**Background**
Households with hard floors, short carpets and pets want floors swept, vacuumed and damp-wiped while nobody is home. We need a robot vacuum and mop for the middle of the market. It works alone, returns to its dock, and is emptied and refilled by hand. About 60,000 will be made a year.

**Goals**
- Sweep, vacuum and wipe in one pass, and map rooms in the dark.
- Hold at least 200 ml of dust and 300 ml of water.
- Reach 3,500 Pa of suction at the highest setting.
- Drive at 0.25 m/s or more on a level floor.
- Clean for 90 minutes on the lowest setting.
- Sweep to within 25 mm of an inside corner, on either side.
- Cross 20 mm door sills and climb 10 degree slopes with a full tank.
- Notice furniture at a push of 5 N or less, and stop at stairs.

**Constraints**
- Pass under furniture with 110 mm of clearance. The body is at most 370 mm wide, soft sweeping parts excepted.
- Weigh at most 3 kg dry, without the mop-cloth carrier. That carrier is developed separately and attaches under the tail without tools.
- Run on 14.4 V and 40 W.
- Charge on our existing dock: 19 V, 0.6 A, through two sprung contacts 91 mm apart and 53 mm above the floor, which meet the robot's front.
- Live with hair, grit, fine dust and spilt water indoors.
- Comply with IEC 60335-1 and 60335-2-2.
- The user clears hair from the sweeping parts without tools.
- Cost matters: this is a mid-priced product, neither the cheapest nor a premium one.

# The design

**What the floor asks**
Dry, I allow 2.7 kg; 350 ml of water makes it 3.05 kg, or 30 N. A 10 degree slope then pulls back with 30 × sin 10° = 5.2 N. With 3 N for rolling on carpet, each wheel must push 4.1 N. The sill sets the lowest point of the nose, and the furniture sets the total height.

**A round body that can always turn**
A D-shaped body reaches corners better. At the 370 mm limit, however, its front corners lie about 262 mm from the turning centre, so it cannot turn in a gap that it has just entered. I choose a round body, 165 mm in radius over its rubbing strip, with the drive axle 10 mm behind the centre.

Its rim stays 68 mm from an inside corner, so a side brush on each flank closes that gap. Each brush axis is 96 mm from the corner and its tufts reach 76 mm, which leaves 20 mm.

A camera would save height, but it needs light. A laser scanner works in the dark, and its 18 mm turret brings the height to 100 mm.

**Dust and water behind one front wall**
A tank in the cloth carrier would have to fit in the 10 mm under the belly. There, 300 ml needs 300 cm², and the whole tail offers about 195 cm². I therefore put dust and water in one drawer at the rear, with the tank wrapped round the dust chamber. The chamber holds about 250 ml below the filter. The tank has about 80 cm² over 47 mm, or 376 ml, before its deeper foot adds some and the release button's cup takes some.

Water that simply seeps out would wet the dock. A small pump presses air into the tank instead, and the outlet valve opens at 3 kPa. A full tank stands on that valve with only 0.6 kPa, so it stays shut when the pump stops.

**Keeping the front caster down**
The full tank lies behind the axle. A second caster at the tail would stand where the cloth goes, so I put an 84 × 40 × 10 mm steel bar, 0.25 kg, over the front caster. With 350 ml aboard, I estimate the robot's centre of mass at 9 mm ahead of the axle. Without the bar it would lie about 2 mm behind it, and the nose would lift.

**Wheels that drop 22 mm**
On a sill a rigid wheel would hang in the air. Each wheel sits on a 52 mm arm that swings 25 degrees, which gives 22 mm of travel. The spring presses the tyre down with 8 N, less than its share of the weight, so on the floor the arm lies on a stop and the ride height is fixed.

The motor lies on the pivot axis. On the axle it would swing with the wheel; here its lead only twists.

- **Ratio:** three stages of 12 to 36 teeth and one of 12 to 28 give 63:1. A 6,000 rpm motor and a 67 mm tyre give 0.33 m/s unloaded, and about 0.27 m/s at the rated 0.16 N m if the gears pass on 70 %.
- **Torque:** the slope needs 4.1 N × 33.5 mm = 0.14 N m per wheel. A current limit must hold the peak at 0.35 N m; at 70 % that takes little more than 0.5 A, so the driver is set to 0.5 A.
- **Teeth:** at that peak the last fine mesh carries 17 N on 2.5 mm of acetal, about 44 MPa with a form factor of 0.3. Acetal yields at about 65 MPa, so that is acceptable briefly but not continuously, hence the limit.
- **Axle:** the tyre's middle overhangs the first 684 bearing by 13 mm. With 14 N on the wheel, the 4 mm steel axle sees 14 × 13 / 6.3 = 29 MPa. In a turn, 10 N of sideways scrub at the tread adds 10 × 33.5 / 6.3 = 53 MPa. Together that is 82 MPa, and mild steel endures about 160 MPa in rotating bending.

**A mouth that follows the floor**
A fixed guard has to clear sills and rugs, and here it stays 3.5 mm off the floor, which leaks air. I hang a separate mouth frame in it on two front pivots. Its rear drops until three felt pads ride on the floor, and a rubber squeegee closes the gap.

The roller carries four V-shaped rubber blades and four rows of tufts, which sweep toward the throat in the middle. An RS-385 motor drives it through 7:1, for 1,350 rpm unloaded. The side brushes turn through 30:1.

**Feeling furniture, stairs and the dock**
The bumper moves 3.5 mm on two springs and trips an optical switch after 1.2 mm. The springs are then 5.2 mm short at about 0.3 N/mm each, so a head-on push of about 3 N is enough. At full travel its wall rests on the edge of the chassis's shelf, so the small guide pegs do not take the blow.

Three cliff sensors look down, one at the nose and one on each flank. Two stainless pads in the front window meet the dock.

**Moulding, and what it asks of the shapes**
At 60,000 a year moulds pay for themselves, so most pieces are injection moulded with 0.6 degrees of draft. The chassis, top cover and battery cover are flame-retardant PC-ABS, and so are the housings, ducts, wheel covers, sensor shades and drip tray next to wiring. The bin's tub, deck, lid and floor plate are tinted PC, which shows the water level and welds to itself. Gear wheels are mostly acetal, and motor pinions PA6. Tyres, blades and lip seals are pressed rubber. Motors, blower, scanner, pump, valves, filter and the four-cell pack are bought.

**Wires, assembly and service**
The main board stands over the battery, with most sockets along its edges. Power leads with unlike supplies differ in plug series or number of ways. The leads to the top have loops, so they plug in while it is held 100 mm above its seat.

Arms and bin are built as units, and each brush gearbox as two halves that meet in the chassis. The chassis takes caster, weight and cliff sensors, then arms and housings, roller drive, blower and board. The bin, top and bumper follow, and the battery, covers and roller go in from below. The user unclips the guard to lift out the roller and pulls the side brushes off. The battery is behind two screws.

**Check against the brief**
- Size: met, 327 of 370 mm wide and 100 of 110 mm high.
- Mass: 2.7 kg estimated; to be weighed.
- Dust and water: met, about 250 ml against 200 and at least 350 ml against 300.
- Suction: to be tested. At 18,000 rpm a 50 mm impeller runs at 47 m/s, and 1.2 × 47² is only 2.7 kPa. The blower therefore turns at 30,000 rpm: 1.2 × 78.5² is 7.4 kPa, and if half of that is left with the inlet closed, it reaches 3.7 kPa.
- Speed: met before the cloth drags. On a level floor 1.5 N × 33.5 mm = 0.05 N m per wheel leaves about 0.31 m/s, against 0.25.
- Running time: to be tested. The pack holds 14.4 × 2.5 = 36 Wh, so the average may be 24 W. At rated load the drives and scanner alone take that, so the lowest setting must slow roller and brushes.
- 14.4 V: met. 40 W: to be tested. Roller, wheels and brushes deliver about 11 W before losses. If motors and gears pass on half at rated load, those 11 W take 22 W, and with the scanner's 2 W a 30 W blower would bring the sum to 54 W. The blower's driver therefore holds it to 13 W: 13 + 2 + 22 = 37 W, which leaves 3 W for board, sensors and pump. Whether it then reaches 3,500 Pa with enough airflow is to be tested.
- Corners: to be tested. Straight bristles come within 20 mm on either side, but the floor bends them back.
- Sills: to be tested. With a full tank, a wheel square against a 20 mm edge needs 14 N × 31 mm = 0.43 N m, more than the 0.35 N m limit. When both wheels stall at a sill, the controller therefore backs off along its track and returns at 30 degrees, so that the other wheel helps to push. If that falls short, wider gears must allow 0.43 N m. The cliff lenses clear the floor by 20.3 mm, so only 0.3 mm is spare.
- Slope: torque is met without the cloth's drag, 0.14 of the rated 0.16 N m. Balance is to be tested, as the tilt uses about 8 of the 9 mm. Filled to the brim, the tank takes some 50 ml more, which costs 2 mm and lifts the nose. A heavier bar or a fill mark must be added, and the carrier's mass asked of the buyer.
- Bumper: met head-on, about 3 of 5 N; flank to be tested. A rail 82 to 100 mm up strikes the turret, which needs a switch that isn't in the model yet.
- Stairs: to be tested. There is no sensor at the tail, so the robot must not reverse over unmapped floor. The scanner looks straight across a stairwell and maps it as open, so the controller stores the track it has just driven, backs up only along that, and stops where it ends. Set on the dock by hand, it has no such track and must still leave backwards. It then backs out 300 mm and no more before it turns, which brings its tail 330 + 300 = 630 mm from the dock, and the manual asks for 1.5 m of level floor there.
- Dock: met in position, with pads 91 mm apart and 53.5 mm above the floor. They lie 2.4 mm behind the bumper's face, but slant by 16.5 degrees: the rubbing strip holds them 165 − 160.4 × cos 16.5° = 11 mm off a flat dock. If the stroke of the dock's contacts, to be asked of the buyer and tested, is less, the pads must move forward. Charging at 19 V and 0.6 A is to be tested.
- One pass: brushes, roller and mouth run ahead of the cloth; to be tested with its carrier.
- Mapping in the dark: to be tested.
- Dirt and spilt water: to be tested. The gear cases are closed. Water in the gaps round the keys would reach their board, so a rubber skin is glued under the cover there, with a collar that grips each key's stem. It is clear, as the status lamp shines through. The gap round the scanner's head must stay open and lies above the main board, so a tray under the scanner catches what runs in and spills it on the chassis's floor, ahead of that board. It takes 1 of the 11 mm between scanner and board, which may run a little warmer.
- Hair removal without tools: met.
- Cloth carrier: the sprung catch is ready; fit and drag are to be tested with the carrier.
- Standards: to be tested. Ordinary ABS would feed a flame, so the housings, ducts, wheel covers, sensor shades and drip tray next to wiring are of the chassis's flame-retardant grade, which costs more. The front window holds the charging contacts, and the wheel arms and gear cases hold motors. These are of plain PC and PA6, and whether those grades pass is to be tested.
- Cost: not costed; to be worked out before release.

Some weak spots stay open. The lid's catch is light and needs a stiffer bar. The caster stem's drafted seat and the tufts' fit need trial parts. Some inside corners of the chassis and small mouldings are sharp and must be rounded. The gates of the wheel covers and cliff shades must be cut flush.

design.py (build123d, millimetres) builds the pieces and their assembly, and ends with product, the parts list, where each made piece names the folder of its shop programs. Its other words: bodies: what moves as one, the first standing still; joins: how the copies of a body hold; joints: a tree, each at 0 in the pose drawn; stops: copies that meet at the end of a range; couples: gears, screws, belts and cables; followers: pushed along until they touch; springs: their two ends; cables: drawn only; order: each copy with the way it comes from, and how far; show: about six seconds of the product at work; bends: pressed aside as the other moves; limbs: a latch, tab or flap that bends as part of its piece; yearly: how many are made in a year; spec: the ratings, loads, sizes and flows of such a product; drives: what moves each axis. Part 1 of 4:

FILE: design.py
"""Robot vacuum and mop, 330 mm, with laser scanner, two side brushes and a combined dust and water bin.

The body's frame: z runs from the turret's top to the running floor, -y is forward, +x is the robot's right.
"""
import math
from functools import cache

from build123d import *


# ---------------------------------------------------------------- body
DRAFT = 0.6
LEAN = math.tan(math.radians(DRAFT))
SIDES, NAMES = (1, -1), ("right", "left")
WALL, THIN = 2.4, 2.2
BODY_R, RUB_R = 163.5, 165
TOP, BELLY, FLOOR = 18, 90, 100
TOP_IN, BELLY_IN = TOP + WALL, BELLY - WALL
SEAM = 22.2  # top cover on chassis
WAIST = 74.4  # the chassis is widest here
CREASE_R, RIM_Z = 141, 81  # the belly's bevel
RAMP_R, NOSE_R, NOSE_Z = 102, 144, 84.5  # the ramp under the nose
PROW_Y, PROW_Z, PROW_SLOPE = 110, 79.5, 0.75  # the nose's edge is bevelled about this centre, up to the height of a 20 mm sill
NOSE = [(115, -86), (131, -70), (144, -45), (144, 16)]
TAIL_Y = 13  # the fixed side wall starts here
SHELF_Z, SHELF_R = (73.3, 75.5), 161.15  # the bumper's wall comes to rest on the shelf's edge
WELLS = [(s * x, y, d) for x, y, d in ((61, -113, 8.5), (150.5, 25, 7.5), (124, 91, 7.5)) for s in SIDES] + [(127.5, 66, 8)]
WELL_Z = 30
BLIND_POCKET = (39, -130, 12.5)
DRAIN, RING_MARK = (110, 107), (101.5, -105.3)
GRILLE_Y, GRILLE_Z, GRILLE_PITCH, GRILLE_SLOTS = (52, 84), 26, 3.4, 10
PILOT, SMALL_PILOT = 2.05, 1.75  # for 2.6 and 2.2 thread-forming screws
PC_PILOT = 1.9  # for 2.2 screws in polycarbonate, which cracks round a tighter hole
CLEAR, SMALL_CLEAR = 2.9, 2.5
BOSS, SMALL_BOSS = 5.6, 4.8
RIB_T = 1.4
FLOOR_RIBS = [(33, 33, -141, -62, 74), (14, 14, -94.5, -62, 70), (10, 10, -20, 15.2, 74), (72, 72, -123, -110, 78), (100.5, 152, 56, 56, 68), (102.5, 126, 80, 80, 68), (70, 96, -27, -27, 83)]  # x, x, y, y and top of each
COVER_T, SEAM_GAP = 2, 0.25

BATTERY_COVER, BATTERY_COVER_R = (80, -105, -11.5), 6  # half width, front, rear
BATTERY_SCREWS = [(s * 30, -95.5) for s in SIDES]
BATTERY_TAB_X = 45
LABEL = (51, -87, -16)
BATTERY, BATTERY_Y, BATTERY_Z = (134, 38, 19.8), -41, 66  # four 18650 cells
BATTERY_WINDOW = (-59, -31, -53, -30)  # the pack unplugs through this, with only its cover off
BOARD, BOARD_Y, BOARD_Z, BOARD_T = (172, 57), -43.5, 50.6, 1.6
BOARD_POSTS = [(s * x, y) for s in SIDES for x in (24, 64) for y in (-29, -56)]
# A steel bar over the caster balances the 350 g of water behind the axle, so that the caster stays down on a 10 degree slope.
WEIGHT, WEIGHT_Y, WEIGHT_EYE = (84, 40, 10), -120, 12
WEIGHT_POSTS = [(s * 33, -114) for s in SIDES]

# ---------------------------------------------------------------- bumper and sensors
BUMPER_Z, BUMPER_END, BUMPER_LEAN, BUMPER_TRAVEL = 78, 5.5, 0.021, 3.5
LIP_R, BUMPER_TOP = 154.6, 20
BUMPER_CROWN, CROWN_Z = 0.04, (34, 42, 50, 58, 66)  # the wall is crowned a little between its windows' edges
BUMPER_FLARE = [(153.7, -170), (161.45, 12), (-161.45, 12), (-153.7, -170)]  # inside, its ends open toward the rear
STRIP_Z, STRIP_R, STRIP_WEB = (75.7, BUMPER_Z), BODY_R - THIN - 0.25, 1
STRIP_RIM, STRIP_RIM_Z = (157, 159.5, BODY_R - 0.2), 79.6  # foot, crest and edge of the rim, which covers the bumper's edge
STRIP_IN, STRIP_BRUSH_R, STRIP_FLANK = 149.5, 21, (12, 4, 144.3)  # its inner edge: in front, round each brush, and centre and radius at each flank
FRONT_NOTCH, SIDE_NOTCH, NOTCH_R, STRIP_LUG_X = (19, -158.5), (-43, -3.5), 4.5, 153
STRIP_SCREWS = [(s * x, y) for x, y in ((42.8, -151.6), (135, -81.2), (157.6, 1)) for s in SIDES]
STRIP_BOSS_Z = 70
STRIP_RIBS, STRIP_RIB_R = (10.5, 40, 70.5), 152.5
# Two pegs at the nose guide the bumper fore and aft, and let it rock: hit on a flank, it hinges on the far flag's post and only the near flag trips.
GUIDE, GUIDE_D, GUIDE_PLAY = (26, -153), 4, 0.3
FLAG, FLAG_POST, FLAG_T, FLAG_TRIP, FORK_GAP = (75, -134), 4, 1.8, 1.2, 5
BUMPER_ROCK, BUMPER_YAW = 1.1, 0.8  # so far back, it has turned so many degrees
BUMPER_POSES = [Pos(0, BUMPER_TRAVEL), *[Pos(0, GUIDE[1] + BUMPER_ROCK) * Rot(0, 0, s * BUMPER_YAW) * Pos(0, -GUIDE[1]) for s in SIDES]]
FORK_BOSS, FORK_Z = (65, FLAG[1] + FLAG_POST / 2 + FLAG_TRIP), 60
BUMP_SPRING, BUMP_SEATS = (96, 62), (-125.5, -111)
BAND, BAND_Z = (152, 33), 46.5
CONTACT_ANGLE, CONTACT_R, CONTACT, CONTACT_CORNER, CONTACT_T = 16.5, 160, (33, 20), 8.5, 0.4
CONTACT_TAB, CONTACT_BEND = (6, 4), 100
DOCK_SOCKET, DOCK_SOCKET_AT = (6, 8, 7), (20, -158.4, 48)  # JST PH, two ways, behind the front window
EYE, EYE_Y, EYE_Z = (17, 36), -60.5, 51  # side windows
RUB_Z, RUB_ANGLE = (69.5, 77.5), 64
CLIFF, CLIFF_Z, CLIFF_EAR, CLIFF_LENS = (26, 8.6, 14.5), 64.5, 16.3, 7
CLIFF_DIODE = 8  # each diode stands outboard of its lens, which turns both beams toward one spot
CLIFF_PLACES = [Location((x, y, CLIFF_Z), a) for x, y, a in ((0, -149.2, 0), (149.6, -24, 87), (-149.6, -24, 93))]
SMALL_BOARD_T = 1.2
RANGE_BOARD, RANGE_Z, RANGE_HOLES = (26, 14), 32, ((-10, 3.5), (10, 3.5))
RANGE_PLACES = [Rot(0, 0, a) * Pos(0, -148, RANGE_Z) for a in (0, 68, -68)]
SPEAKER_ANGLE, SPEAKER_R, SPEAKER_Z, SPEAKER_D = 114, 156.5, 42, 28

# ---------------------------------------------------------------- top
PLATE_R, LEDGE_R, LEDGE_Z = 154, 156, (BUMPER_TOP + 2.9, BUMPER_TOP + 4.9)
TURRET_Y, TURRET_R, TURRET_FLAT, TURRET_SKIRT = -48, 36.5, 33.5, 7.2
TURRET_POSTS = [(s * 23, TURRET_Y + t * 23) for s in SIDES for t in SIDES]
SCANNER_EARS = [(s * 38, TURRET_Y + t * 20) for s in SIDES for t in SIDES]
SCANNER_Z, SCANNER_SPAN, BELT_Z, BELT_R = 30, 48, 27, (25, 5)
KEY_X, KEY_Y, KEY_D, KEY_OVAL, KEY_TRAVEL = 13, -127, 20, (54, 27), 0.3
KEY_BOARD, KEY_BOARD_Z, KEY_POST_X = (66, 18), 28, 29
KEY_GAP = 0.3  # more than the tolerances, so that no key rests pressed
LAMP_Y = -104

# ---------------------------------------------------------------- gears
# Every gear case is closed and packed with silicone grease, teeth and pins alike.
FINE, COARSE, SHIFT, BACKLASH = 0.5, 0.8, 0.3, 0.12
PINION_T, WHEEL_T, AXLE_T, BRUSH_T, SOCKET_T = 12, 36, 28, 40, 28
STAGE = FINE * (PINION_T + WHEEL_T) / 2
GEAR_W, GEAR_H, LEVEL, FIRST_LEVEL = 2.5, 5.7, 3, 2.3
CASE_T, CASE_H = 1.8, 8.6
PIN_D, PIN_Z, PIN_BOSS, GEAR_BORE = 2, 0.8, 4.4, 2.2  # each pin lies in two blind holes

# ---------------------------------------------------------------- wheels
PIVOT_Y, PIVOT_Z, ARM_X, ARM_DROP, ARM_SWING = -42, 72, 120.5, 19, 25  # folded, each arm lies on its stop and the tyre on the running floor
ARM = 3 * STAGE + COARSE * (PINION_T + AXLE_T) / 2
ARM_PINS = [STAGE * k for k in (1, 2, 3)]
BARREL_R, JOURNAL_R, TRUNNION_D, ARM_HALF, HUB_CASE_R, HOOD_H = 15, 14.3, 6, 11.8, 15.5, 18.1
ARM_SCREWS, ARM_RIB = [(36, 14.2), (36, -14.2), (0, -17.5)], 7  # the first two stand in ribs as wide as the arm
HORN_Y, HORN_Z, HORN_W, HORN_T = -31.5, 38.5, 7, 3
SPRING_X, SPRING_POST_Y, HOOK_PEG = 128, 24, 4
BARB_W, BARB_R, BARB_Z = 2, 3, (8.3, 9.1, 10.4)  # it keeps the spring's hook on the horn's peg: width, reach, and its holding face, crest and lead-in
SPRING_ENDS = (HORN_Y - HOOK_PEG / 2 - 0.4, SPRING_POST_Y + HOOK_PEG / 2 + 0.4)  # the crowns of its hooks
TYRE_R, TYRE_W, TYRE_GAP, RIM_R, LUGS = 33.5, 19, 1.5, 29.5, 18
AXLE_D, AXLE_Z, BEARING_Z = 4, (-17, 15.5), (0, 6.8)
AXLE_END_D = 3.6  # knurled, it still passes through the bearings
ARCH_GAP = 2  # over the tread
BEARING, BEARING_SEAT = (4, 9, 4), 8.97  # 684
WHEEL_ROOM = [(97, -58), (133.2, -58), (133.2, -36.5), (140, -36.5), (140, 28), (120.6, 28), (120.6, 45.5), (97, 45.5)]
WHEEL_COVER = [(85, -77), (121, -77), (129.5, -69), (142, -45), (142, -36.7), (96.8, -36.7), (96.8, -17), (85, -17)]
WHEEL_COVER_SCREWS = [(90, -21.5), (94, -70), (117, -70), (137.5, -47)]
HOUSING_EARS = [(104, 51.5), (131, 34), (106, -64)]
ROOF_Z = (43.3, 45.5)
SWITCH_X, SWITCH_Y, SWITCH_PITCH, SWITCH_PRESSED, SWITCH_FREE = 116, -21.9, 6.5, 3.2, 15  # behind the horn, which meets its lever head-on

CASTER_Y, CASTER_WELL_R, CASTER_ROOF, CASTER_TRAIL, CASTER_D, CASTER_W, CASTER_ANGLE = -116.5, 24.5, 62, 8, 26, 18, 135
CASTER_Z = FLOOR - CASTER_D / 2
SOCKET_Z, STEM_L = 50, 20.5
WEIGHT_Z = CASTER_ROOF - WALL

# ---------------------------------------------------------------- brushes
BRUSH_X, BRUSH_Y, DISH_R, BULGE_R, BRUSH_PHASE = 105, -90, 31, 16, (60, 105)
BRUSH_HUB_Z, BRUSH_R, TUFT_ROOT, TUFT_SLOPE = 85.2, 77, (19, 6.6), 11
BRUSH_BOX_Z, BRUSH_BOX_H, BRUSH_LUGS = 80, 11.6, [(21, 16.6), (21, -16.6)]
BRUSH_PINS = [FINE * (PINION_T + BRUSH_T) / 2 + STAGE * k for k in (0, 1)]
BRUSH_MOTOR_U, SQUARE = BRUSH_PINS[1] + STAGE, 4.4

ROLLER_X, ROLLER_Y, ROLLER_Z, ROLLER_R, CORE_R, CORE_HALF, ROLLER_TWIST, ROWS = 2, 41, 80, 21.2, 11, 68, 68, 4  # the tufts reach 1.2 into the running floor
BLADE_R, BLADE_HALF, TUFT_PITCH, TUFT_TIP = 20.7, 66, 5.4, 4.6
KEEL, TUFT_HOLE = (2, 2.1), (2, 2.2)  # width and depth of each blade's slot and each tuft's hole
CHAMBER, CHAMBER_R = (-73.5, 73), 22.4
BLOCK_W, BLOCK_X, TROUGH_X = 13, (-78, -69.5), -84
FUNNEL_X, FUNNEL_Y, FUNNEL_Z, THROAT, THROAT_Z = 32, 69.5, 52, (52, 16), 64
ROLLER_EARS, EAR_Z = [(-38, 13), (25, 13), (-80, 57), (79.5, 63)], (78, 80.2)
DRIVE_X, DRIVE_RISE = 76, 25
DRIVE_PINS = [FINE * (SOCKET_T + WHEEL_T) / 2 + STAGE * k for k in (0, 1)]
DRIVE_MOTOR_U, DRIVE_SCREWS = DRIVE_PINS[1] + STAGE, [(12, 13.5), (34, -16.2)]
DRIVE_EARS, DRIVE_EAR_X = [(-14.5, 70), (55.7, 78)], 81  # y and z of each
GUARD, GUARD_EDGE, GUARD_CROWN, GUARD_T, GUARD_WALL = (-85.5, 79.5, 11.5, 71.5), 91.5, 96.5, 1.8, 1.6  # arched from front to rear
LATCH_X, LATCH_W, GUARD_TAB_X = (-61, 55), 14, (ROLLER_X - 10, ROLLER_X + 10)
GUARD_TAB = (63.5, 65.1, 67.4)  # front and rear of each tab's stem, and the tip of its hook
# The mouth frame floats in the guard: it hangs on two pivots at its front corners, and its rear drops until the felt pads ride on the floor.
MOUTH, MOUTH_FRAME, MOUTH_Z, SLIT, BAR_X, BAR_W = (70, 20.2, 59.6), (73, 17.9, 63), 90.3, 0.7, 33, 1.6  # half width, front and rear of the opening and of the frame
MOUTH_PIVOT, MOUTH_PIN, MOUTH_SWING = (19.1, 91.45), (2.2, 2.8), 6  # it meets a level floor after 5 degrees
MOUTH_EAR, MOUTH_STOP_Z, SKIRT = (31, 35), 93.8, (61.6, 86.5)  # two ears end its drop, and a skirt keeps its rear shut
BAR_TOP = [(MOUTH[1] - 0.5, 93.7), (38, 95.9), (MOUTH[2] + 0.1, 91.9)]
MOUTH_SPINE = [MOUTH_PIVOT, (40, 94.9), (MOUTH[2], 91.2)]  # through the pivots, the bars and the rear beam
LIP, LIP_Z, LIP_TOP, LIP_SEAT = (60.7, 70.5), 92, (95.3, 93.6), 93.4
LIP_SCREWS = [(ROLLER_X + x, 63.8) for x in (-60, -20, 20, 60)]
SKIDS, SKID, SKID_R, SKID_Y, SKID_T, SKID_SINK = (-67.5, 0, 67.5), (9.5, 7), 1.5, 66, 1.5, 0.3
SQUEEGEE_T, SQUEEGEE_FOOT, SQUEEGEE_TIP = 1, (62.3, 0.8), 96.4

# ---------------------------------------------------------------- air and water
BLOWER_X, BLOWER_Y, BLOWER_Z, BLOWER_R, BLOWER_EAR_Z = -54, 30, (33, 51), 33, (41, 43)
BLOWER_EARS = [(-81, 3), (-27, 3), (-18, 44)]
OUTLET, OUTLET_X = (49.5, 63), -93
MOUNT_T, MOUNT_D, MOUNT_SPIGOT, MOUNT_NECK, MOUNT_SEAT = 1.5, 9, 4.8, 6.6, 9  # each ear floats between two rubber bushes
MOUNT_Z = (BLOWER_EAR_Z[0] - MOUNT_T + 0.2, BLOWER_EAR_Z[1] + MOUNT_T)  # the washer bottoms on the post's tip, and so squeezes them by 0.2 only
WASHER = (8, 2.7, 0.8)  # DIN 9021 M2.5
DUCT = [(42, 69.3), (-42, 69.3), (-42, 61), (-73, 42), (-73, 21), (-63, 11), (-42, 11), (-20, 30), (42, 56)]
DUCT_Z, DUCT_T, DUCT_EARS = (23.1, 31.6), 1.6, [(13, 39), (46.5, 52)]
VENT, VENT_Z = (74, 7), 37  # the bin's air outlet
PORT_X, PORT_Z, PUMP_EARS, PUMP_Z = 82, 34, [(68, 34), (68, 46)], 41

BAY_X, BAY_LEDGE, BAY_Y, BAY_Z, WING_Y, WING_R = 100.6, 98.5, 72.5, 78, 105.5, 160.4
BIN_X, BIN_Y, BIN_Z, DECK_Z, BIN_FLOOR, PLATE_Z = 100.5, 73, 22.5, (27, 29), (87.5, 89.5), 92.5
BIN_PLAY, BIN_COVE = 0.6, 1  # over the bin and at each side, and the radius round its floors
BIN_FOOT = [(97.8, 60), (97.8, 105), (62, 127), (39.5, 127), (39.5, 170)]
SKIRT_X, SKIRT_Z, BIN_LUG = 83, 81.5, (56, 144)
DUST = [(70, 75.5), (70, 88), (42, 124), (29, 132)]
FILTER, FILTER_Y, FILTER_Z, PLEATS = (82, 30), 99, 44.5, 44  # 0.022 square metres of medium
FLAP, FLAP_T, FLAP_STUDS, FLAP_STUD_Z, FLAP_SWING = (58, 28), 0.6, (-18, 18), 49, 60
DIRECTOR = (0.45, 0.35)  # foot and height of the ridge that melts in each ultrasonic weld
PLATE_SCREWS = [(s * x, y) for x, y in ((89.5, 78.5), (73.5, 110), (30, 152)) for s in SIDES]
VALVE, VALVE_Z, VALVE_FLANGE = (76, 79.5), 83.5, (7.6, 0.8)  # each flange lies upstream
BRANCHES, BRANCH_BAND = [(75, 89.5), (59.5, 112)], 5.3  # each runs across the plate, with an outlet at both ends
OUTLETS = [(s * x, y) for x, y in BRANCHES for s in SIDES]
FEED, FEED_BEND, FEED_BAND, CHANNEL_R = [VALVE, (86.5, 85), (86.5, 96), (80, 101.7), (0, 101.7), (0, BRANCHES[0][1])], 6, 3.4, 1.4
CROSS_FEED_X = 12  # from the feed to the rear branch
# The mop board slides on from the rear and clicks behind the hook of a sprung rocker; a finger on the ribbed pad frees it.
CATCH_POCKET, CATCH_WINDOW = (22.6, 127, 156, 81.5), (20.3, 128, 155.7)  # half width, front, rear and floor
CATCH, CATCH_TONGUE, CATCH_Z, CATCH_HOOK_Z = (19.6, 139, 155), (14, 131.5), (86.8, 91.8), 94.3
CATCH_PITCH, CATCH_ROWS, CATCH_RIB = 7.6, [(134.8, 139.1), (140.4, 146.4), (147.7, 153.7)], 1.3
CATCH_PIVOT, CATCH_PIN, CATCH_SWING, CATCH_SPRING_Y, CATCH_PEG = (152, 88.1), 2.4, 6.5, 137, (3.4, 1.4)
HINGE_Y, HINGE_Z, HINGE_X = 75.2, 24.75, 72.3
FILL, MAGNET, BREATHER = (-80, 100), (83, 100), (66, 122)
LID_CATCH, LID_CATCH_Y, LID_CATCH_Z, LID_BARB, LID_CATCH_SWING = (-12, 3), (135.1, 136.6), (BIN_Z, 24.4), 0.8, 5.5  # a sprung bar that the lid clicks under, with about 6 N either way
LID_RAMP = 40  # of the barb's holding face to the pull; its lead-in is flatter still
RELEASE_X, RELEASE_Y, HOOK_Y, RELEASE_TRAVEL = 16, (148, 157), (140.3, 143.3), 2.5
RELEASE_SEAT, RELEASE_FLOOR = 38.5, 44.5  # the button is guided over 15


# ================================================================ drafted features
def polar(r, angle):
    return r * math.cos(math.radians(angle)), r * math.sin(math.radians(angle))


def one(shape):
    solids = shape.solids()
    return solids[0] if len(solids) == 1 else Compound(solids)


def union(first, *others):
    return one(first.fuse(*others))


def less(first, *others):
    return one(first.cut(*others))


def common(first, *others):
    for other in others:
        first = one(first & other)
    return first


def mirrored(shape):
    return shape.mirror(Plane.YZ)


def pair(*shapes):
    return [*shapes, *map(mirrored, shapes)]


def symmetric(half):
    return [*half, *[(-x, y) for x, y in half[::-1]]]


def peg(x, y, d, z0, z1, lean=LEAN):
    """A round feature, d across at z0, that narrows toward z1."""
    base, high = Plane((x, y, z0), x_dir=(0.6, 0.8, 0), z_dir=(0, 0, z1 - z0)), abs(z1 - z0)
    return Solid.make_cone(d / 2, d / 2 - lean * high, high, base) if lean else Solid.make_cylinder(d / 2, high, base)


def bore(x, y, d, z0, z1):
    return peg(x, y, d, z0, z1, 0)


def outline(points, z, r=0, grow=0):
    """A polygon, counter-clockwise, with corners of radius r, grown all round."""
    points, corners = [Vector(x, y, z) for x, y in points], []
    for before, here, after in zip(points[-1:] + points, points, points[1:] + points[:1]):
        a, b = (here - before).normalized(), (after - here).normalized()
        out_a, out_b, turn = Vector(a.Y, -a.X), Vector(b.Y, -b.X), math.copysign(1, a.cross(b).Z)
        mitre = (out_a + out_b) / (1 + out_a.dot(out_b))
        centre, radius = here - mitre * r * turn, r * turn + grow
        corners.append([centre + way * radius for way in (out_a, mitre.normalized(), out_b)] if r else [here + mitre * grow])
    edges = []
    for corner, following in zip(corners, corners[1:] + corners[:1]):
        edges += [Edge.make_three_point_arc(*corner)] if r else []
        edges.append(Edge.make_line(corner[-1], following[0]))
    return Wire(edges)


def drafted(section, z0, z1, lean):
    """The solid under section(z, grow), which narrows from z0 toward z1."""
    if not lean:
        return Solid.extrude(Face(section(z0, 0)), (0, 0, z1 - z0))
    return Solid.make_loft([section(z0, 0), section(z1, -lean * abs(z1 - z0))], ruled=True)


def swept(section, profile):
    """A ring: a profile of (grow, z) carried round section(z, grow)."""
    runs = [section(z, grow).edges() for grow, z in profile]
    ring = Solid(Shell([Face.make_surface_from_curves(a, b) for run, following in zip(runs, runs[1:] + runs[:1]) for a, b in zip(run, following)]))
    return ring.fix()


def director(section, grow, z, way=1):
    """An energy director on a face at z; it is drawn as moulded, sunk into the piece that it melts into."""
    foot, high = DIRECTOR
    return swept(section, [(grow - foot / 2, z), (grow + foot / 2, z), (grow + 0.03, z + way * high), (grow - 0.03, z + way * high)])


def rounded(x0, x1, y0, y1, r):
    return lambda z, grow: outline([(x0, y0), (x1, y0), (x1, y1), (x0, y1)], z, r, grow)


def prism(points, z0, z1, r=0, grow=0, lean=LEAN):
    return drafted(lambda z, more: outline(points, z, r, grow + more), z0, z1, lean)


def slab(x0, x1, y0, y1, z0, z1, r=0, grow=0, lean=LEAN):
    (x0, x1), (y0, y1) = sorted((x0, x1)), sorted((y0, y1))
    return prism([(x0, y0), (x1, y0), (x1, y1), (x0, y1)], z0, z1, r, grow, lean)


def block(x0, x1, y0, y1, z0, z1, r=0, grow=0):
    return slab(x0, x1, y0, y1, z0, z1, r, grow, 0)


def pad(size, z0, z1, r=0, grow=0, lean=0, at=(0, 0)):
    return slab(at[0] - size[0] / 2, at[0] + size[0] / 2, at[1] - size[1] / 2, at[1] + size[1] / 2, z0, z1, r, grow, lean)


def oval(a, ra, b, rb, z0, z1, lean=LEAN):
    """Two circles and the tangents between them."""
    way = math.degrees(math.atan2(b[1] - a[1], b[0] - a[0]))
    side = math.degrees(math.acos((ra - rb) / math.dist(a, b)))

    def section(z, grow):
        on = lambda centre, r, angle: Vector(*centre, z) + Vector(*polar(r + grow, way + angle))
        back, front = [on(a, ra, t) for t in (side, 180, -side)], [on(b, rb, t) for t in (-side, 0, side)]
        return Wire([Edge.make_three_point_arc(*back), Edge.make_line(back[2], front[0]), Edge.make_three_point_arc(*front), Edge.make_line(front[2], back[0])])

    return drafted(section, z0, z1, lean)


def track(points, bend, half, z):
    """A band, so wide to each side of a run whose corners are bent to that radius, with round ends."""
    points = [Vector(x, y, z) for x, y in points]
    edges = []
    for run in (points, points[::-1]):
        ways = [(b - a).normalized() for a, b in zip(run, run[1:])]
        outs = [Vector(way.Y, -way.X) for way in ways]
        last = run[0] + outs[0] * half
        for corner, a, b in zip(run[1:], outs, outs[1:]):
            turn, mitre = math.copysign(1, a.cross(b).Z), (a + b) / (1 + a.dot(b))
            arc = [corner - mitre * bend * turn + out * (bend * turn + half) for out in (a, mitre.normalized(), b)]
            edges += [Edge.make_line(last, arc[0]), Edge.make_three_point_arc(*arc)]
            last = arc[2]
        end = [run[-1] + out * half for out in (outs[-1], ways[-1], -outs[-1])]
        edges += [Edge.make_line(last, end[0]), Edge.make_three_point_arc(*end)]
    return Wire(edges)


def coved(room, r):
    """A room whose walls run into its floor with that radius."""
    return room.fillet(r, room.edges().group_by(Axis.Z)[-1])


def turned(points, angle=360, start=53):
    """A profile of (r, z) revolved about z."""
    return Solid.revolve(Face(Wire.make_polygon([(*polar(r, start), z) for r, z in points])), angle, Axis.Z)


def side_on(points, x0, x1):
    """A profile of (y, z) drawn along x."""
    return Solid.extrude(Face(Wire.make_polygon([(x0, y, z) for y, z in points])), (x1 - x0, 0, 0))


ALONG_X = Plane.YZ.location  # x, y, z of a feature become y, z, x
ALONG_Y = Plane.XZ.location  # x, y, z of a feature become x, z, -y
FLIP = Rot(180, 0, 0)


def pilots(places, z0, z1, d=PILOT):
    return [peg(x, y, d, z0, z1) for x, y in places]


def posts(places, tip, root, d=BOSS):
    return [peg(x, y, d, tip, root, -LEAN) for x, y in places]


def mount_posts(places, root):
    """Posts for the blower: four fins seat the lower bush, and the tip passes through both."""
    fins = [pad(size, MOUNT_Z[1], root, lean=-LEAN / 2, at=place) for place in places for size in ((MOUNT_SEAT, 1), (1, MOUNT_SEAT))]
    return posts(places, MOUNT_Z[0], root, MOUNT_SPIGOT - 0.1) + fins


def holes(places, z0, z1, d=CLEAR):
    return [bore(x, y, d, z0, z1) for x, y in places]


def both_sides(places):
    return [(s * x, y) for s in SIDES for x, y in places]


def spot(place, x=0, y=0, z=0):
    return tuple((place * Pos(x, y, z)).position)


# ================================================================ chassis and its covers
BEVEL = (BELLY - RIM_Z) / (BODY_R - CREASE_R)
RAMP = (BELLY - NOSE_Z) / (NOSE_R - RAMP_R)
DISH_FLAT = 22
BRUSH_ANGLE = math.degrees(math.atan2(BRUSH_X, -BRUSH_Y))


@cache
def belly(depth=0):
    """All that lies inside the belly's skin, less that depth."""
    if depth:
        return Pos(0, 0, -depth) * belly()
    far, over = 200, BELLY + 5
    with BuildPart() as part:
        with BuildSketch(Plane.YZ):
            Polygon((0, -20), (far, -20), (far, BELLY - BEVEL * (far - CREASE_R)), (CREASE_R, BELLY), (0, BELLY), align=None)
        revolve()
        ramp = [(RAMP_R - 5, BELLY + 5 * RAMP), (NOSE_R, NOSE_Z), (NOSE_R + 14, NOSE_Z), (NOSE_R + 14, over), (RAMP_R - 5, over)]
        add(turned(ramp, 2 * BRUSH_ANGLE, -90 - BRUSH_ANGLE), mode=Mode.SUBTRACT)
        edge = NOSE_R + PROW_Y
        add(Pos(0, PROW_Y) * turned([(edge - 12, PROW_Z + 12 * PROW_SLOPE), (edge + 3, PROW_Z - 3 * PROW_SLOPE), (edge + 3, over), (edge - 12, over)], 36, -108), mode=Mode.SUBTRACT)
        cheek = turned([(137, BELLY + 1), (154, NOSE_Z - 4), (154, over), (137, over)], 76 - BRUSH_ANGLE - 6, BRUSH_ANGLE + 6 - 90)
        dish = Pos(BRUSH_X, BRUSH_Y) * turned([(0, NOSE_Z), (DISH_FLAT, NOSE_Z), (DISH_R - 3, NOSE_Z + 2.5), (DISH_R + 1, BELLY + 1), (0, BELLY + 1)], start=-40)
        add(pair(cheek), mode=Mode.SUBTRACT)
        add(pair(dish), mode=Mode.SUBTRACT)
    return one(part.part)


def belly_z(x, y):
    """The height of the skin at a cover's screw."""
    r, off = math.hypot(x, y), math.hypot(abs(x) - BRUSH_X, y - BRUSH_Y)
    if off < DISH_R:
        return NOSE_Z
    return min(BELLY, BELLY + 1 - (r - 137) * (BELLY + 5 - NOSE_Z) / 17)


def seat_z(x, y):
    """Where the head of a cover's screw bears."""
    return round(belly_z(x, y) - COVER_T, 1) - 0.3


def brow(r, bulge):
    """A section: an arc of radius r across the front, which runs on straight into a round about each side brush."""
    lean = BRUSH_ANGLE - math.degrees(math.acos((r - bulge) / math.hypot(BRUSH_X, BRUSH_Y)))

    def section(z, grow):
        front = [Vector(*polar(r + grow, a - 90), z) for a in (-lean, 0, lean)]
        right = [Vector(BRUSH_X, BRUSH_Y, z) + Vector(*polar(bulge + grow, a)) for a in (lean - 90, 0, 90)]
        left = [Vector(-p.X, p.Y, z) for p in right[::-1]]
        arcs = (front, right, left)
        return Wire([edge for arc, following in zip(arcs, (right, left, front)) for edge in (Edge.make_three_point_arc(*arc), Edge.make_line(arc[2], following[0]))])

    return section


def nose(grow, z0, z1, lean=-LEAN):
    """The outline of the chassis inside the bumper."""
    return union(drafted(brow(NOSE_R + grow, BULGE_R + grow), z0, z1, lean), prism(symmetric(NOSE), z0, z1, 0, grow, lean))


def tail(inset, z0, z1, lean):
    """The outline of the chassis behind the bumper, stepped in under the bin's wings."""
    rim = common(peg(0, 0, 2 * (BODY_R - inset), z0, z1, lean), slab(-170, 170, TAIL_Y + inset, WING_Y - inset, z0, z1, lean=lean))
    return union(rim, common(peg(0, 0, 2 * (WING_R - inset), z0, z1, lean), block(-170, 170, 40, 170, 0, 110)))


def grille():
    slots = [pad((GRILLE_Y[1] - GRILLE_Y[0], 1.6), 133, 170, 0.7, at=(sum(GRILLE_Y) / 2, GRILLE_Z + k * GRILLE_PITCH)) for k in range(GRILLE_SLOTS)]
    return [ALONG_X * slot for slot in slots]


def battery_outline(z0, z1, grow=0):
    return block(-BATTERY_COVER[0], *BATTERY_COVER, z0, z1, BATTERY_COVER_R, grow)


def drive_pocket():
    return block(70, 89, ROLLER_Y - 12, ROLLER_Y + 12, 80, BELLY - 0.1)


def lip_boss_rooms(z0, z1, grow=0, lean=0):
    """Room for the screw bosses of the mouth frame to swing."""
    return [slab(x - 3, x + 3, y - 6, y + 3.1, z0, z1, grow=grow, lean=lean) for x, y in LIP_SCREWS]


def brush_place(side):
    """The side brush gearbox: x toward the motor, z into the robot."""
    return Plane((side * BRUSH_X, BRUSH_Y, BRUSH_BOX_Z), x_dir=(-side, 0, 0), z_dir=(0, 0, -1)).location


BRUSH_SCREWS = [spot(brush_place(s), u, v)[:2] for s in SIDES for u, v in BRUSH_LUGS]
COVER_SCREWS = both_sides(WHEEL_COVER_SCREWS) + BATTERY_SCREWS
CLIFF_SCREWS = [spot(place, CLIFF_EAR)[:2] for place in CLIFF_PLACES]
SPEAKER_PLACE = Rot(0, 0, SPEAKER_ANGLE - 90) * Pos(SPEAKER_R, 0, SPEAKER_Z) * ALONG_X


def saddles():
    """The bearings of an arm's pivot, half in the chassis and half in the wheel housing."""
    return [ALONG_X * bore(PIVOT_Y, PIVOT_Z, 2 * JOURNAL_R + 0.3, 88, 100), ALONG_X * bore(PIVOT_Y, PIVOT_Z, TRUNNION_D + 0.3, 130, 137.2)]


def make_chassis():
    over = BELLY + 2
    with BuildPart() as chassis:
        # the tray, and the side walls round the bin's bay
        add(common(union(nose(0, over, WAIST), tail(0, WAIST, over, LEAN)), belly()))
        add([tail(0, WAIST, SEAM, LEAN), common(*[pose * bore(0, 0, 2 * SHELF_R, *SHELF_Z) for pose in BUMPER_POSES], block(-170, 170, -170, TAIL_Y + 1, 0, 110))])
        room = less(tail(WALL + 0.1, over, TOP, -LEAN), slab(-BAY_X, BAY_X, BAY_Y, 200, over, TOP, grow=2.8))
        gate = slab(-NOSE[-1][0] + THIN, NOSE[-1][0] - THIN, 0, 25, over, TOP, lean=-LEAN)
        add(common(union(room, nose(-THIN, over, TOP), gate, slab(-44, 44, 60, 80, over, TOP, lean=-LEAN)), belly(WALL)), mode=Mode.SUBTRACT)
        add([slab(-BAY_X, BAY_X, BAY_Y - 0.2, 200, BAY_Z, TOP, lean=-LEAN), slab(-BAY_LEDGE, BAY_LEDGE, BAY_Y, 200, over, BAY_Z - 1, lean=-LEAN)], mode=Mode.SUBTRACT)
        add(pair(*grille(), slab(130, 143, 10, 20, PIVOT_Z, TOP, lean=-LEAN)), mode=Mode.SUBTRACT)
        # ledges of the three covers
        covers = lambda grow: [battery_outline(70, over, grow), *pair(prism(WHEEL_COVER, 70, over, 0, grow, 0))]
        inside = nose(-0.8, over, TOP)
        add(less(common(union(*covers(THIN + 0.6)), inside, belly(1)), belly(COVER_T + THIN)))
        # kerbs, wells, bays and bosses, on the inside
        half, deep = BATTERY[0] / 2 + 1.5, BATTERY[1] / 2 + 1
        bay = lambda grow, z: slab(-half, half, BATTERY_Y - deep, BATTERY_Y + deep, over, z, 3, grow)
        inner = pair(prism(WHEEL_ROOM, over, PIVOT_Z, 0, WALL))
        inner += [bay(THIN, BATTERY_Z - THIN), peg(0, CASTER_Y, 2 * (CASTER_WELL_R + THIN), over, CASTER_ROOF - WALL), peg(*BLIND_POCKET[:2], BLIND_POCKET[2] + 4, over, 76)]
        inner += [peg(x, y, d + 3, over, WELL_Z) for x, y, d in WELLS]
        inner += [oval((x, y), BOSS / 2, (x, y - math.copysign(3, y)), BOSS / 2 - 0.2, PIVOT_Z, over, -LEAN) for x, y in both_sides(HOUSING_EARS)]
        inner += posts(BRUSH_SCREWS, BRUSH_BOX_Z - BRUSH_BOX_H + 2.6, over) + posts(ROLLER_EARS, EAR_Z[1], over)
        inner += [posts([(DRIVE_EAR_X, y)], z + THIN, over)[0] for y, z in DRIVE_EARS] + mount_posts(BLOWER_EARS[:2], over)
        inner += [peg(x, y, 9.6, over, seat_z(x, y) - 3.2) for x, y in COVER_SCREWS] + [peg(x, y, SMALL_BOSS + 0.2, over, seat_z(x, y) - 7.5) for x, y in COVER_SCREWS]
        inner += pair(*[slab(x0 - RIB_T / 2, x1 + RIB_T / 2, y0 - RIB_T / 2, y1 + RIB_T / 2, over, z) for x0, x1, y0, y1, z in FLOOR_RIBS])
        inner += posts(WEIGHT_POSTS, WEIGHT_Z, over, 5.2) + pair(slab(BUMP_SPRING[0] - 5.2, BUMP_SPRING[0] + 5.2, -120, BUMP_SEATS[1] + 2.3, over, SHELF_Z[0] + 0.3))
        inner += [SPEAKER_PLACE * ALONG_X.inverse() * slab(-2.8, -0.6, -17, 17, 48, 0)]
        add(common(union(*inner), belly(COVER_T + 0.15), union(inside, tail(1, over, TOP, 0))))
        add(posts(BOARD_POSTS, BOARD_Z, BATTERY_Z - 1) + posts([(0, CASTER_Y)], SOCKET_Z, CASTER_ROOF - 1, 8.6) + posts(CLIFF_SCREWS, CLIFF_Z, WAIST, SMALL_BOSS) + posts(both_sides([FORK_BOSS]), FORK_Z, WAIST, SMALL_BOSS))
        x, z = BUMP_SPRING
        cradle = [slab(x - 4.8, x + 4.8, BUMP_SEATS[1] - 0.13, BUMP_SEATS[1] + 1.9, WAIST, z - 4), slab(x - 0.8, x + 0.8, -116, -110, WAIST, z + 3.1)]
        add(pair(*cradle, *[slab(x + s * 3.1, x + s * 4.7, -116, -110, WAIST, z - 2) for s in SIDES]))
        add(side_on([(15, BELLY - 1), (15, BELLY), (20, BELLY + 2), (56, BELLY + 2), (62, BELLY), (62, BELLY - 1)], 80, 96.5))  # pad over the roller's drive
        add([less(cover, belly(COVER_T)) for cover in covers(SEAM_GAP)], mode=Mode.SUBTRACT)
        # openings
        cuts = pair(prism(WHEEL_ROOM, over, PIVOT_Z - 1, lean=-LEAN), *saddles(), bore(BRUSH_X, BRUSH_Y, 10, 78, over))
        cuts += [bay(0, BATTERY_Z), peg(0, CASTER_Y, 2 * CASTER_WELL_R, over, CASTER_ROOF), peg(*BLIND_POCKET, over, 78), peg(0, CASTER_Y, AXLE_D + 0.45, CASTER_ROOF + 1, SOCKET_Z - 1)]
        cuts += [peg(x, y, d, over, WELL_Z + THIN) for x, y, d in WELLS] + holes([well[:2] for well in WELLS], WELL_Z - 1, WELL_Z + 3) + [block(*BATTERY_WINDOW, 62, 68, 2)]
        cuts += [block(*CHAMBER, ROLLER_Y - CHAMBER_R, ROLLER_Y + CHAMBER_R, 85, over + 1), block(TROUGH_X, 0, ROLLER_Y - 6.8, ROLLER_Y + 6.8, 85, over), drive_pocket(), block(70, 80, ROLLER_Y - 12, ROLLER_Y + 12, 85, over + 1)]
        cuts += [*lip_boss_rooms(85, over), *[block(x - 4.4, x + 4.4, MOUTH[2], GUARD_TAB[1] + 0.2, 85, over) for x in GUARD_TAB_X]]
        cuts += [block(x - 7.5, x + 7.5, 4.8, 13.2, 85, over) for x in LATCH_X] + [block(x - 7.5, x + 7.5, 0, 6, BELLY - 1, over) for x in LATCH_X]
        cuts += [block(s * BATTERY_TAB_X - 6, s * BATTERY_TAB_X + 6, BATTERY_COVER[2] - 6.6, BATTERY_COVER[2] + 4, 84, BELLY_IN) for s in SIDES]
        cuts += [block(s * BATTERY_TAB_X - 6, s * BATTERY_TAB_X + 6, BATTERY_COVER[2] - 6.6, BATTERY_COVER[2] + SEAM_GAP, 84, over) for s in SIDES]
        add(cuts, mode=Mode.SUBTRACT)
        # the shelf: cliff sensors, guides and room for the bumper's bosses
        cuts = [place * pad(CLIFF[:2], 4, 14, 1.5, 0.2) for place in CLIFF_PLACES]
        cuts += pair(block(GUIDE[0] - GUIDE_D / 2 - GUIDE_PLAY, GUIDE[0] + GUIDE_D / 2 + GUIDE_PLAY, -170, GUIDE[1] + GUIDE_D / 2 + BUMPER_TRAVEL + 0.6, 72, 77))
        cuts += pair(block(FLAG[0] - FLAG_POST / 2 - 1, FLAG[0] + FLAG_POST / 2 + 1, FLAG[1] - FLAG_POST / 2, FLAG[1] + FLAG_POST / 2 + BUMPER_TRAVEL + 0.6, 72, 77))
        cuts += [oval((x, y - 12), 4.2, (x, y + BUMPER_TRAVEL - 0.5), 4.2, 72, 77, 0) for x, y in STRIP_SCREWS[:4]]
        cuts += pair(block(152, 170, -60, -12, 72, 77), block(154.7, 170, -20, 0, 72, 77), block(152.4, 170, -4, TAIL_Y - 2.5, 72, 77))
        cuts += [CLIFF_PLACES[0] * block(-CLIFF[0] / 2 - 0.2, CLIFF[0] / 2 + 0.2, -20, 0, 4, 14), block(-FRONT_NOTCH[0] - 0.5, FRONT_NOTCH[0] + 0.5, -170, -153, 72, 77)]
        cuts += pair(less(bore(BRUSH_X, BRUSH_Y, 54, 72, 77), bore(0, 0, 311, 71, 78)))
        cuts += pair(less(Pos(*DRAIN) * Rot(0, 0, 25) * pad((1.4, 9), 70, over), belly(1)), less(bore(*RING_MARK, 7, 80, over), bore(*RING_MARK, 5, 80, over), belly(0.5)))
        cuts += [SPEAKER_PLACE * bore(0, 0, SPEAKER_D + 0.1, -4, 0), ALONG_Y * oval((PORT_X, 10), 3.3, (PORT_X, PORT_Z), 3.2, -68, -75, 0)]
        add(cuts, mode=Mode.SUBTRACT)
        # screw holes
        cuts = pilots(both_sides(HOUSING_EARS), PIVOT_Z, PIVOT_Z + 8) + pilots(BRUSH_SCREWS, 70.9, 79) + pilots(ROLLER_EARS, EAR_Z[1], 88) + pilots(BOARD_POSTS, BOARD_Z, 63)
        cuts += [peg(DRIVE_EAR_X, y, PILOT, z + THIN, z + 10) for y, z in DRIVE_EARS] + pilots(BLOWER_EARS[:2], MOUNT_Z[0], 52, SMALL_PILOT)
        cuts += pilots(CLIFF_SCREWS, CLIFF_Z, 73.5, SMALL_PILOT) + pilots(WEIGHT_POSTS, WEIGHT_Z, 76) + pilots(both_sides([FORK_BOSS]), FORK_Z, 72, SMALL_PILOT)
        for x, y in COVER_SCREWS:
            cuts += [bore(x, y, 6.8, seat_z(x, y) - 1.2, belly_z(x, y) + 1), peg(x, y, SMALL_PILOT, seat_z(x, y) - 1, seat_z(x, y) - 8)]
        add(cuts, mode=Mode.SUBTRACT)
    return chassis.part


def belly_cover(plan, screws):
    """A cover cut from the belly's skin, with a cup for each screw head."""
    cups = [bore(x, y, 6.4, seat_z(x, y) - 1.2, BELLY + 1) for x, y in screws]
    skin = common(union(less(plan, belly(COVER_T)), *cups), belly())
    return less(skin, *[cut for x, y in screws for cut in (bore(x, y, 4.5, seat_z(x, y), BELLY + 1), bore(x, y, SMALL_CLEAR, 75, BELLY))])


def make_battery_cover():
    rear = BATTERY_COVER[2]
    with BuildPart() as cover:
        add(belly_cover(less(battery_outline(75, BELLY + 1), bore(0, CASTER_Y, 2 * CASTER_WELL_R, 70, 95)), BATTERY_SCREWS))
        add(block(-LABEL[0], *LABEL, BELLY - 0.3, BELLY + 1, 2), mode=Mode.SUBTRACT)
        tab = [(rear - 3, BELLY - 1), (rear - 3, BELLY_IN - 1.6), (rear + 2.2, BELLY_IN - 1.6), (rear + 2.2, BELLY_IN - 0.1), (rear, BELLY_IN - 0.1), (rear, BELLY - 1)]
        add(pair(side_on(tab, BATTERY_TAB_X - 5, BATTERY_TAB_X + 5)))
    return cover.part


def make_wheel_cover(side=1):
    with BuildPart() as cover:
        add(belly_cover(prism(WHEEL_COVER, 75, BELLY + 1, lean=0), WHEEL_COVER_SCREWS))
        if side < 0:
            mirror(about=Plane.YZ, mode=Mode.REPLACE)
    return cover.part


def make_wheel_cover_left():
    return make_wheel_cover(-1)


def die_cut(outer, thickness, inner=None, r=2):
    with BuildPart() as cut:
        with BuildSketch():
            RectangleRounded(*outer, r)
            if inner:
                RectangleRounded(*inner, r, mode=Mode.SUBTRACT)
        extrude(amount=thickness)
    return cut.part


def ring(outer, inner, high):
    with BuildPart() as part:
        with BuildSketch():
            Circle(outer / 2)
            Circle(inner / 2, mode=Mode.SUBTRACT)
        extrude(amount=high)
    return part.part


WEIGHT_HOLES = [(0, CASTER_Y - WEIGHT_Y, WEIGHT_EYE), *[(x, y - WEIGHT_Y, 3) for x, y in WEIGHT_POSTS]]


def make_counterweight():
    with BuildPart() as weight:
        with BuildSketch():
            Rectangle(*WEIGHT[:2])
        extrude(amount=WEIGHT[2])
        add([bore(x, y, d, 0, WEIGHT[2]) for x, y, d in WEIGHT_HOLES], mode=Mode.SUBTRACT)
    return weight.part


BATTERY_PAD = ((100, 24), 3)


def make_battery_pad():
    return die_cut(*BATTERY_PAD)

# ================================================================ top cover
def top_plate(grow, z0, z1):
    """The flat of the top, set back in front and at the sides by the bumper's travel."""
    disc = peg(0, 0, 2 * (PLATE_R + grow + LEAN * (z1 - LEDGE_Z[0])), z1, z0)
    return common(*[pose * disc for pose in BUMPER_POSES], disc)


RANGE_SCREWS = [spot(place, *hole)[:2] for place in RANGE_PLACES for hole in RANGE_HOLES]
KEY_POSTS = both_sides([(KEY_POST_X, KEY_Y)])
TOP_EDGE_R, RIM_END_LEAN = 160, 0.07  # the rim's two ends lean with the mould's parting


def before_rim():
    """All that lies in front of the ends of the top cover's rim."""
    return side_on([(-200, 0), *[(TAIL_Y + RIM_END_LEAN * (SEAM - z), z) for z in (0, 30)], (-200, 30)], -200, 200)


def make_top_cover():
    edge = BODY_R - LEAN * (WAIST - SEAM)
    with BuildPart() as cover:
        with BuildSketch(Plane.YZ):
            Polygon((0, TOP), (PLATE_R, TOP), (PLATE_R, TOP + 0.5), (PLATE_R + 1, TOP + 0.5), (PLATE_R + 1, TOP), (TOP_EDGE_R, TOP), (edge, 21), (edge, SEAM), (159, SEAM), (158.5, TOP_IN), (0, TOP_IN), align=None)
        revolve()
        add(less(before_rim(), top_plate(0, -1, 31)), mode=Mode.SUBTRACT)
        step = union(top_plate(0, TOP + 1, LEDGE_Z[1]), bore(0, 1, 2 * LEDGE_R + 2, *LEDGE_Z))
        add(common(less(step, top_plate(-THIN, TOP, 30)), block(-170, 170, -170, TAIL_Y - 0.5, 0, 30)))
        # the turret's well
        add(bore(0, TURRET_Y, 80.4, TOP + 1, TOP_IN + 2))
        add([bore(0, TURRET_Y, 76, TOP - 1, TOP_IN), bore(0, TURRET_Y, 58, TOP, 25), *holes(TURRET_POSTS, TOP, 25, SMALL_CLEAR)], mode=Mode.SUBTRACT)
        add(Pos(0, TURRET_Y, TOP) * ring(79.4, 78, 0.4), mode=Mode.SUBTRACT)  # the seam round it
        # keys and lamp
        span, r = (KEY_OVAL[0] - KEY_OVAL[1]) / 2, KEY_OVAL[1] / 2
        bezel = less(oval((-span, KEY_Y), r, (span, KEY_Y), r, TOP - 1, TOP + 0.5, 0), oval((-span, KEY_Y), r - 1.4, (span, KEY_Y), r - 1.4, TOP - 2, TOP + 1, 0))
        add([bezel, bore(0, LAMP_Y, 9, TOP - 1, TOP + 0.4), *holes(both_sides([(KEY_X, KEY_Y)]), TOP - 1, 22, KEY_D + 0.5)], mode=Mode.SUBTRACT)
        # posts and ribs
        wells = [well[:2] for well in WELLS]
        add(posts(wells, WELL_Z, TOP + 1) + posts(SCANNER_EARS, SCANNER_Z, TOP + 1) + posts(KEY_POSTS, KEY_BOARD_Z, TOP + 1, SMALL_BOSS) + posts(RANGE_SCREWS, RANGE_Z, TOP + 1, SMALL_BOSS))
        ribs = [slab(91, 92.6, 76, 120, TOP + 1, DECK_Z[0] - BIN_PLAY), slab(50, 140, -20, -18.5, TOP + 1, 25), slab(48, 100, -88, -86.5, TOP + 1, 25), slab(88, 89.5, -100, 8, TOP + 1, 24.5)]
        add(pair(*ribs, *[block(x, x + 1.4, 76, 130, TOP + 1, BIN_Z - BIN_PLAY) for x in (20, 42, 64)]))
        add(block(-12, 12, HOOK_Y[1] + 0.2, HOOK_Y[1] + 2.2, TOP + 1, BIN_Z - BIN_PLAY))  # the bin's catch
        add(block(-BAY_X, BAY_X, 122, 175, BIN_Z - BIN_PLAY, 30), mode=Mode.SUBTRACT)
        add(block(-RELEASE_X - 1, RELEASE_X + 1, RELEASE_Y[0] - 0.6, 175, 0, 30, 2), mode=Mode.SUBTRACT)
        add(pilots(wells, WELL_Z, TOP_IN) + pilots(SCANNER_EARS, SCANNER_Z, TOP_IN) + pilots(KEY_POSTS, KEY_BOARD_Z, TOP_IN, SMALL_PILOT) + pilots(RANGE_SCREWS, RANGE_Z, TOP_IN + 1, SMALL_PILOT), mode=Mode.SUBTRACT)
    return cover.part


def make_turret_cap():
    legs = [(x, y - TURRET_Y) for x, y in TURRET_POSTS]
    with BuildPart() as cap:
        with BuildSketch(Plane.XZ):
            Polygon((0, 0), (TURRET_FLAT, 0), (TURRET_R - 0.1, 3), (TURRET_R, TURRET_SKIRT), (TURRET_R - 1.8, TURRET_SKIRT), (TURRET_R - 1.9, 3.9), (TURRET_FLAT - 0.8, 2), (0, 2), align=None)
        revolve()
        add(posts(legs, TOP_IN, 1.8, SMALL_BOSS))
        add([*pilots(legs, TOP_IN, 4, SMALL_PILOT), ring(2 * TURRET_FLAT - 1.4, 2 * TURRET_FLAT - 2.8, 0.3)], mode=Mode.SUBTRACT)  # and the seam round its face
    return cap.part


def make_key():
    """Of tinted, light-diffusing PC: the status lamp shines through both keys."""
    r = KEY_D / 2
    with BuildPart() as key:
        with BuildSketch(Plane.XZ):
            Polygon((0, 0), (r - 0.4, 0), (r, 0.4), (r, WALL), (r + 1.2, WALL), (r + 1.2, WALL + 1.2), (r - 1.5, WALL + 1.2), (r - 1.6, 1.6), (1.4, 1.6), (1.2, 5 - KEY_GAP), (0, 5 - KEY_GAP), align=None)
        revolve()
    return key.part


def make_key_skin():
    """It keeps spilt water off the key board: its rim is glued under the cover, and a collar grips each key's stem."""
    r, z = KEY_D / 2 + 1.5, TOP + 4.65
    stems = both_sides([(KEY_X, KEY_Y)])
    tray = lambda grow, z1: oval((-KEY_X, KEY_Y), r + grow, (KEY_X, KEY_Y), r + grow, TOP_IN, z1)
    with BuildPart() as skin:
        add(less(tray(1.5, z), tray(0, z - 0.4)))
        add([peg(x, y, 4, z, z - 1.6) for x, y in stems])
        add(holes(stems, z - 2, z + 1, 2.2), mode=Mode.SUBTRACT)
    return skin.part


DRIP_TRAY, DRIP_SPOUT = [(42.9, -84), (42.9, -24), (32, -13.4)], (10, -86, -82)  # half of its outline; half width, front and rear of the gap in its rim


def make_drip_tray():
    """It catches what runs off the scanner's base, and spills it ahead of the main board."""
    z, (x, y0, y1) = SCANNER_Z + 8, DRIP_SPOUT
    with BuildPart() as tray:
        add(less(prism(symmetric(DRIP_TRAY), z - 1.6, z + 1), prism(symmetric(DRIP_TRAY), z - 2, z, grow=-0.8), slab(-x, x, y0, y1, z - 2, z)))
    return tray.part


# ================================================================ bumper
def bumper_cone(inset, z0=TOP, z1=BUMPER_Z):
    return peg(0, 0, 2 * (BODY_R - inset - BUMPER_LEAN * (BUMPER_Z - z1)), z1, z0, BUMPER_LEAN)


def band(grow=0):
    r = BAND[1] / 2
    return ALONG_Y * oval((r - BAND[0] / 2, BAND_Z), r + grow, (BAND[0] / 2 - r, BAND_Z), r + grow, 120, 170, 0)


def eye(grow=0):
    r = EYE[0] / 2
    return ALONG_X * oval((EYE_Y, EYE_Z + r - EYE[1] / 2), r + grow, (EYE_Y, EYE_Z + EYE[1] / 2 - r), r + grow, 135, 170, 0)


def bumper_wall(inset, z0, z1):
    """The wall's profile of (r, z), less that inset."""
    middle, half = CROWN_Z[2], CROWN_Z[2] - CROWN_Z[0] + 8
    crown = lambda z: BUMPER_CROWN * max(0, 1 - ((z - middle) / half) ** 2)
    return [(BODY_R - inset - BUMPER_LEAN * (BUMPER_Z - z) + crown(z), z) for z in (z0, *CROWN_Z, z1)]


def bumper_room(stock=0):
    top = BUMPER_TOP
    return turned([(0, top + 1.7), (LIP_R - 1, top + 2.1), *bumper_wall(THIN + stock, top + 2.7, BUMPER_Z + 1), (0, BUMPER_Z + 1)], start=90)


def make_bumper(stock=0):
    """stock: what the mould adds to the inside of the wall and to the edges of the windows."""
    top = BUMPER_TOP
    with BuildPart() as bumper:
        with BuildSketch(Plane.YZ):
            Polygon((LIP_R, top), (TOP_EDGE_R - 0.5, top), *bumper_wall(0, top + 3.4, BUMPER_Z), (LIP_R, BUMPER_Z), align=None)
        revolve()
        flare = prism(BUMPER_FLARE, 79, TOP, lean=BUMPER_LEAN)
        add([common(bumper_room(stock), flare), block(-170, 170, BUMPER_END, 170, 0, 90)], mode=Mode.SUBTRACT)
        bosses = [oval((x, y), SMALL_BOSS / 2, (x * 1.02, y * 1.02), SMALL_BOSS / 2, STRIP_Z[0], STRIP_BOSS_Z, -LEAN) for x, y in STRIP_SCREWS]
        x, z = BUMP_SPRING
        seats = pair(ALONG_Y * peg(x, z, 6.6, -BUMP_SEATS[0], 136, -LEAN), ALONG_Y * peg(x, z, 4.2, -BUMP_SEATS[0], -BUMP_SEATS[0] - 4, 0.05))
        add(common(union(*bosses, *seats), bumper_cone(0.6)))
        add([band(-stock), *pair(eye(-stock)), *pilots(STRIP_SCREWS, STRIP_Z[0], STRIP_BOSS_Z - 1, SMALL_PILOT)], mode=Mode.SUBTRACT)
    return bumper.part


def pane(opening):
    """A window flush in the bumper, with a flange behind the wall."""
    glass = less(common(opening(-0.15), bumper_cone(0)), bumper_cone(THIN))
    return union(glass, less(common(opening(2), bumper_cone(THIN)), bumper_cone(THIN + 1.2), opening(-2)))


CONTACT_PLACES = [Rot(0, 0, s * CONTACT_ANGLE) * Pos(0, -CONTACT_R, BAND_Z) * ALONG_Y for s in SIDES]
CONTACT_WEB = 10.5  # the contact's sprung tabs grip this


def make_front_window():
    size = (CONTACT[0] + 1, CONTACT[1] + 2.4)
    with BuildPart() as window:
        add(pane(band))
        add([common(place * pad(size, -1.8, 3, 9.5, 0.8, -0.9), bumper_cone(1), band(-0.5)) for place in CONTACT_PLACES])
        add([place * pad(size, 0, 4, 9.5, 0, -1) for place in CONTACT_PLACES], mode=Mode.SUBTRACT)
        x, y, z = DOCK_SOCKET_AT
        add(ALONG_Y * pad(DOCK_SOCKET[:2], -y, 2 - y, 0.5, 0.3, -LEAN, (x, z)))
        x = (CONTACT_R - 1) * math.sin(math.radians(CONTACT_ANGLE))
        add([block(s * x - 4.2, s * x + 4.2, -170, -140, BAND_Z + t * CONTACT_WEB, BAND_Z + t * (CONTACT_WEB + 1.2)) for s in SIDES for t in SIDES], mode=Mode.SUBTRACT)
    return window.part


def make_side_window():
    """Right; the left one is its mirror image."""
    with BuildPart() as window:
        add(pane(eye))
        add(less(eye(-2.2), bumper_cone(0.7)), mode=Mode.SUBTRACT)
    return window.part


def make_side_window_left():
    with BuildPart() as window:
        add(mirrored(make_side_window()))
    return window.part


def make_contact():
    t, half, bend = CONTACT_T, CONTACT[1] / 2, CONTACT_BEND
    with BuildPart() as contact:
        with BuildSketch():
            RectangleRounded(*CONTACT, CONTACT_CORNER)
        extrude(amount=t)
        on = lambda r, angle: Vector(half, -t) + Vector(*polar(r, 90 - angle))
        leg = Vector(*polar(CONTACT_TAB[1], -bend))
        with BuildSketch(Plane.YZ):
            with BuildLine():
                ThreePointArc(on(t, 0), on(t, bend / 2), on(t, bend))
                Polyline(on(t, bend), on(t, bend) + leg, on(2 * t, bend) + leg, on(2 * t, bend))
                ThreePointArc(on(2 * t, bend), on(2 * t, bend / 2), on(2 * t, 0))
                Line(on(2 * t, 0), on(t, 0))
            make_face()
            mirror(about=Plane.YZ)
        extrude(amount=CONTACT_TAB[0] / 2, both=True)
    return contact.part


def make_rubbing_strip():
    seat = lambda z: BODY_R - BUMPER_LEAN * (BUMPER_Z - z)
    z0, z1 = RUB_Z
    with BuildPart() as strip:
        add(turned([(seat(z0), z0), (RUB_R - 0.6, z0), (RUB_R - 0.15, z0 + 0.6), (RUB_R, z1 - 0.5), (RUB_R - 0.4, z1), (seat(z1), z1)], 2 * RUB_ANGLE, -90 - RUB_ANGLE))
    return strip.part


def side_notch(z0, z1):
    """The strip's opening round a flank's cliff sensor; it follows the rim."""
    with BuildPart() as notch:
        with BuildSketch(Plane.XY.offset(z0)) as plan:
            Circle(STRIP_R - STRIP_WEB)
            with Locations((BODY_R, sum(SIDE_NOTCH) / 2)):
                Rectangle(80, SIDE_NOTCH[1] - SIDE_NOTCH[0], mode=Mode.INTERSECT)
            fillet(plan.vertices().sort_by(Axis.X)[2:], NOTCH_R)
        extrude(amount=z1 - z0)
    return notch.part


BUMPER_GATE = polar(BODY_R - 1, -86)  # on its lower edge, under the strip's rim


def gate_relief():
    """Room in the strip's rim for the scar of the bumper's gate."""
    return peg(*BUMPER_GATE, 2.8, STRIP_Z[1], STRIP_Z[1] + 0.55, 0.2)
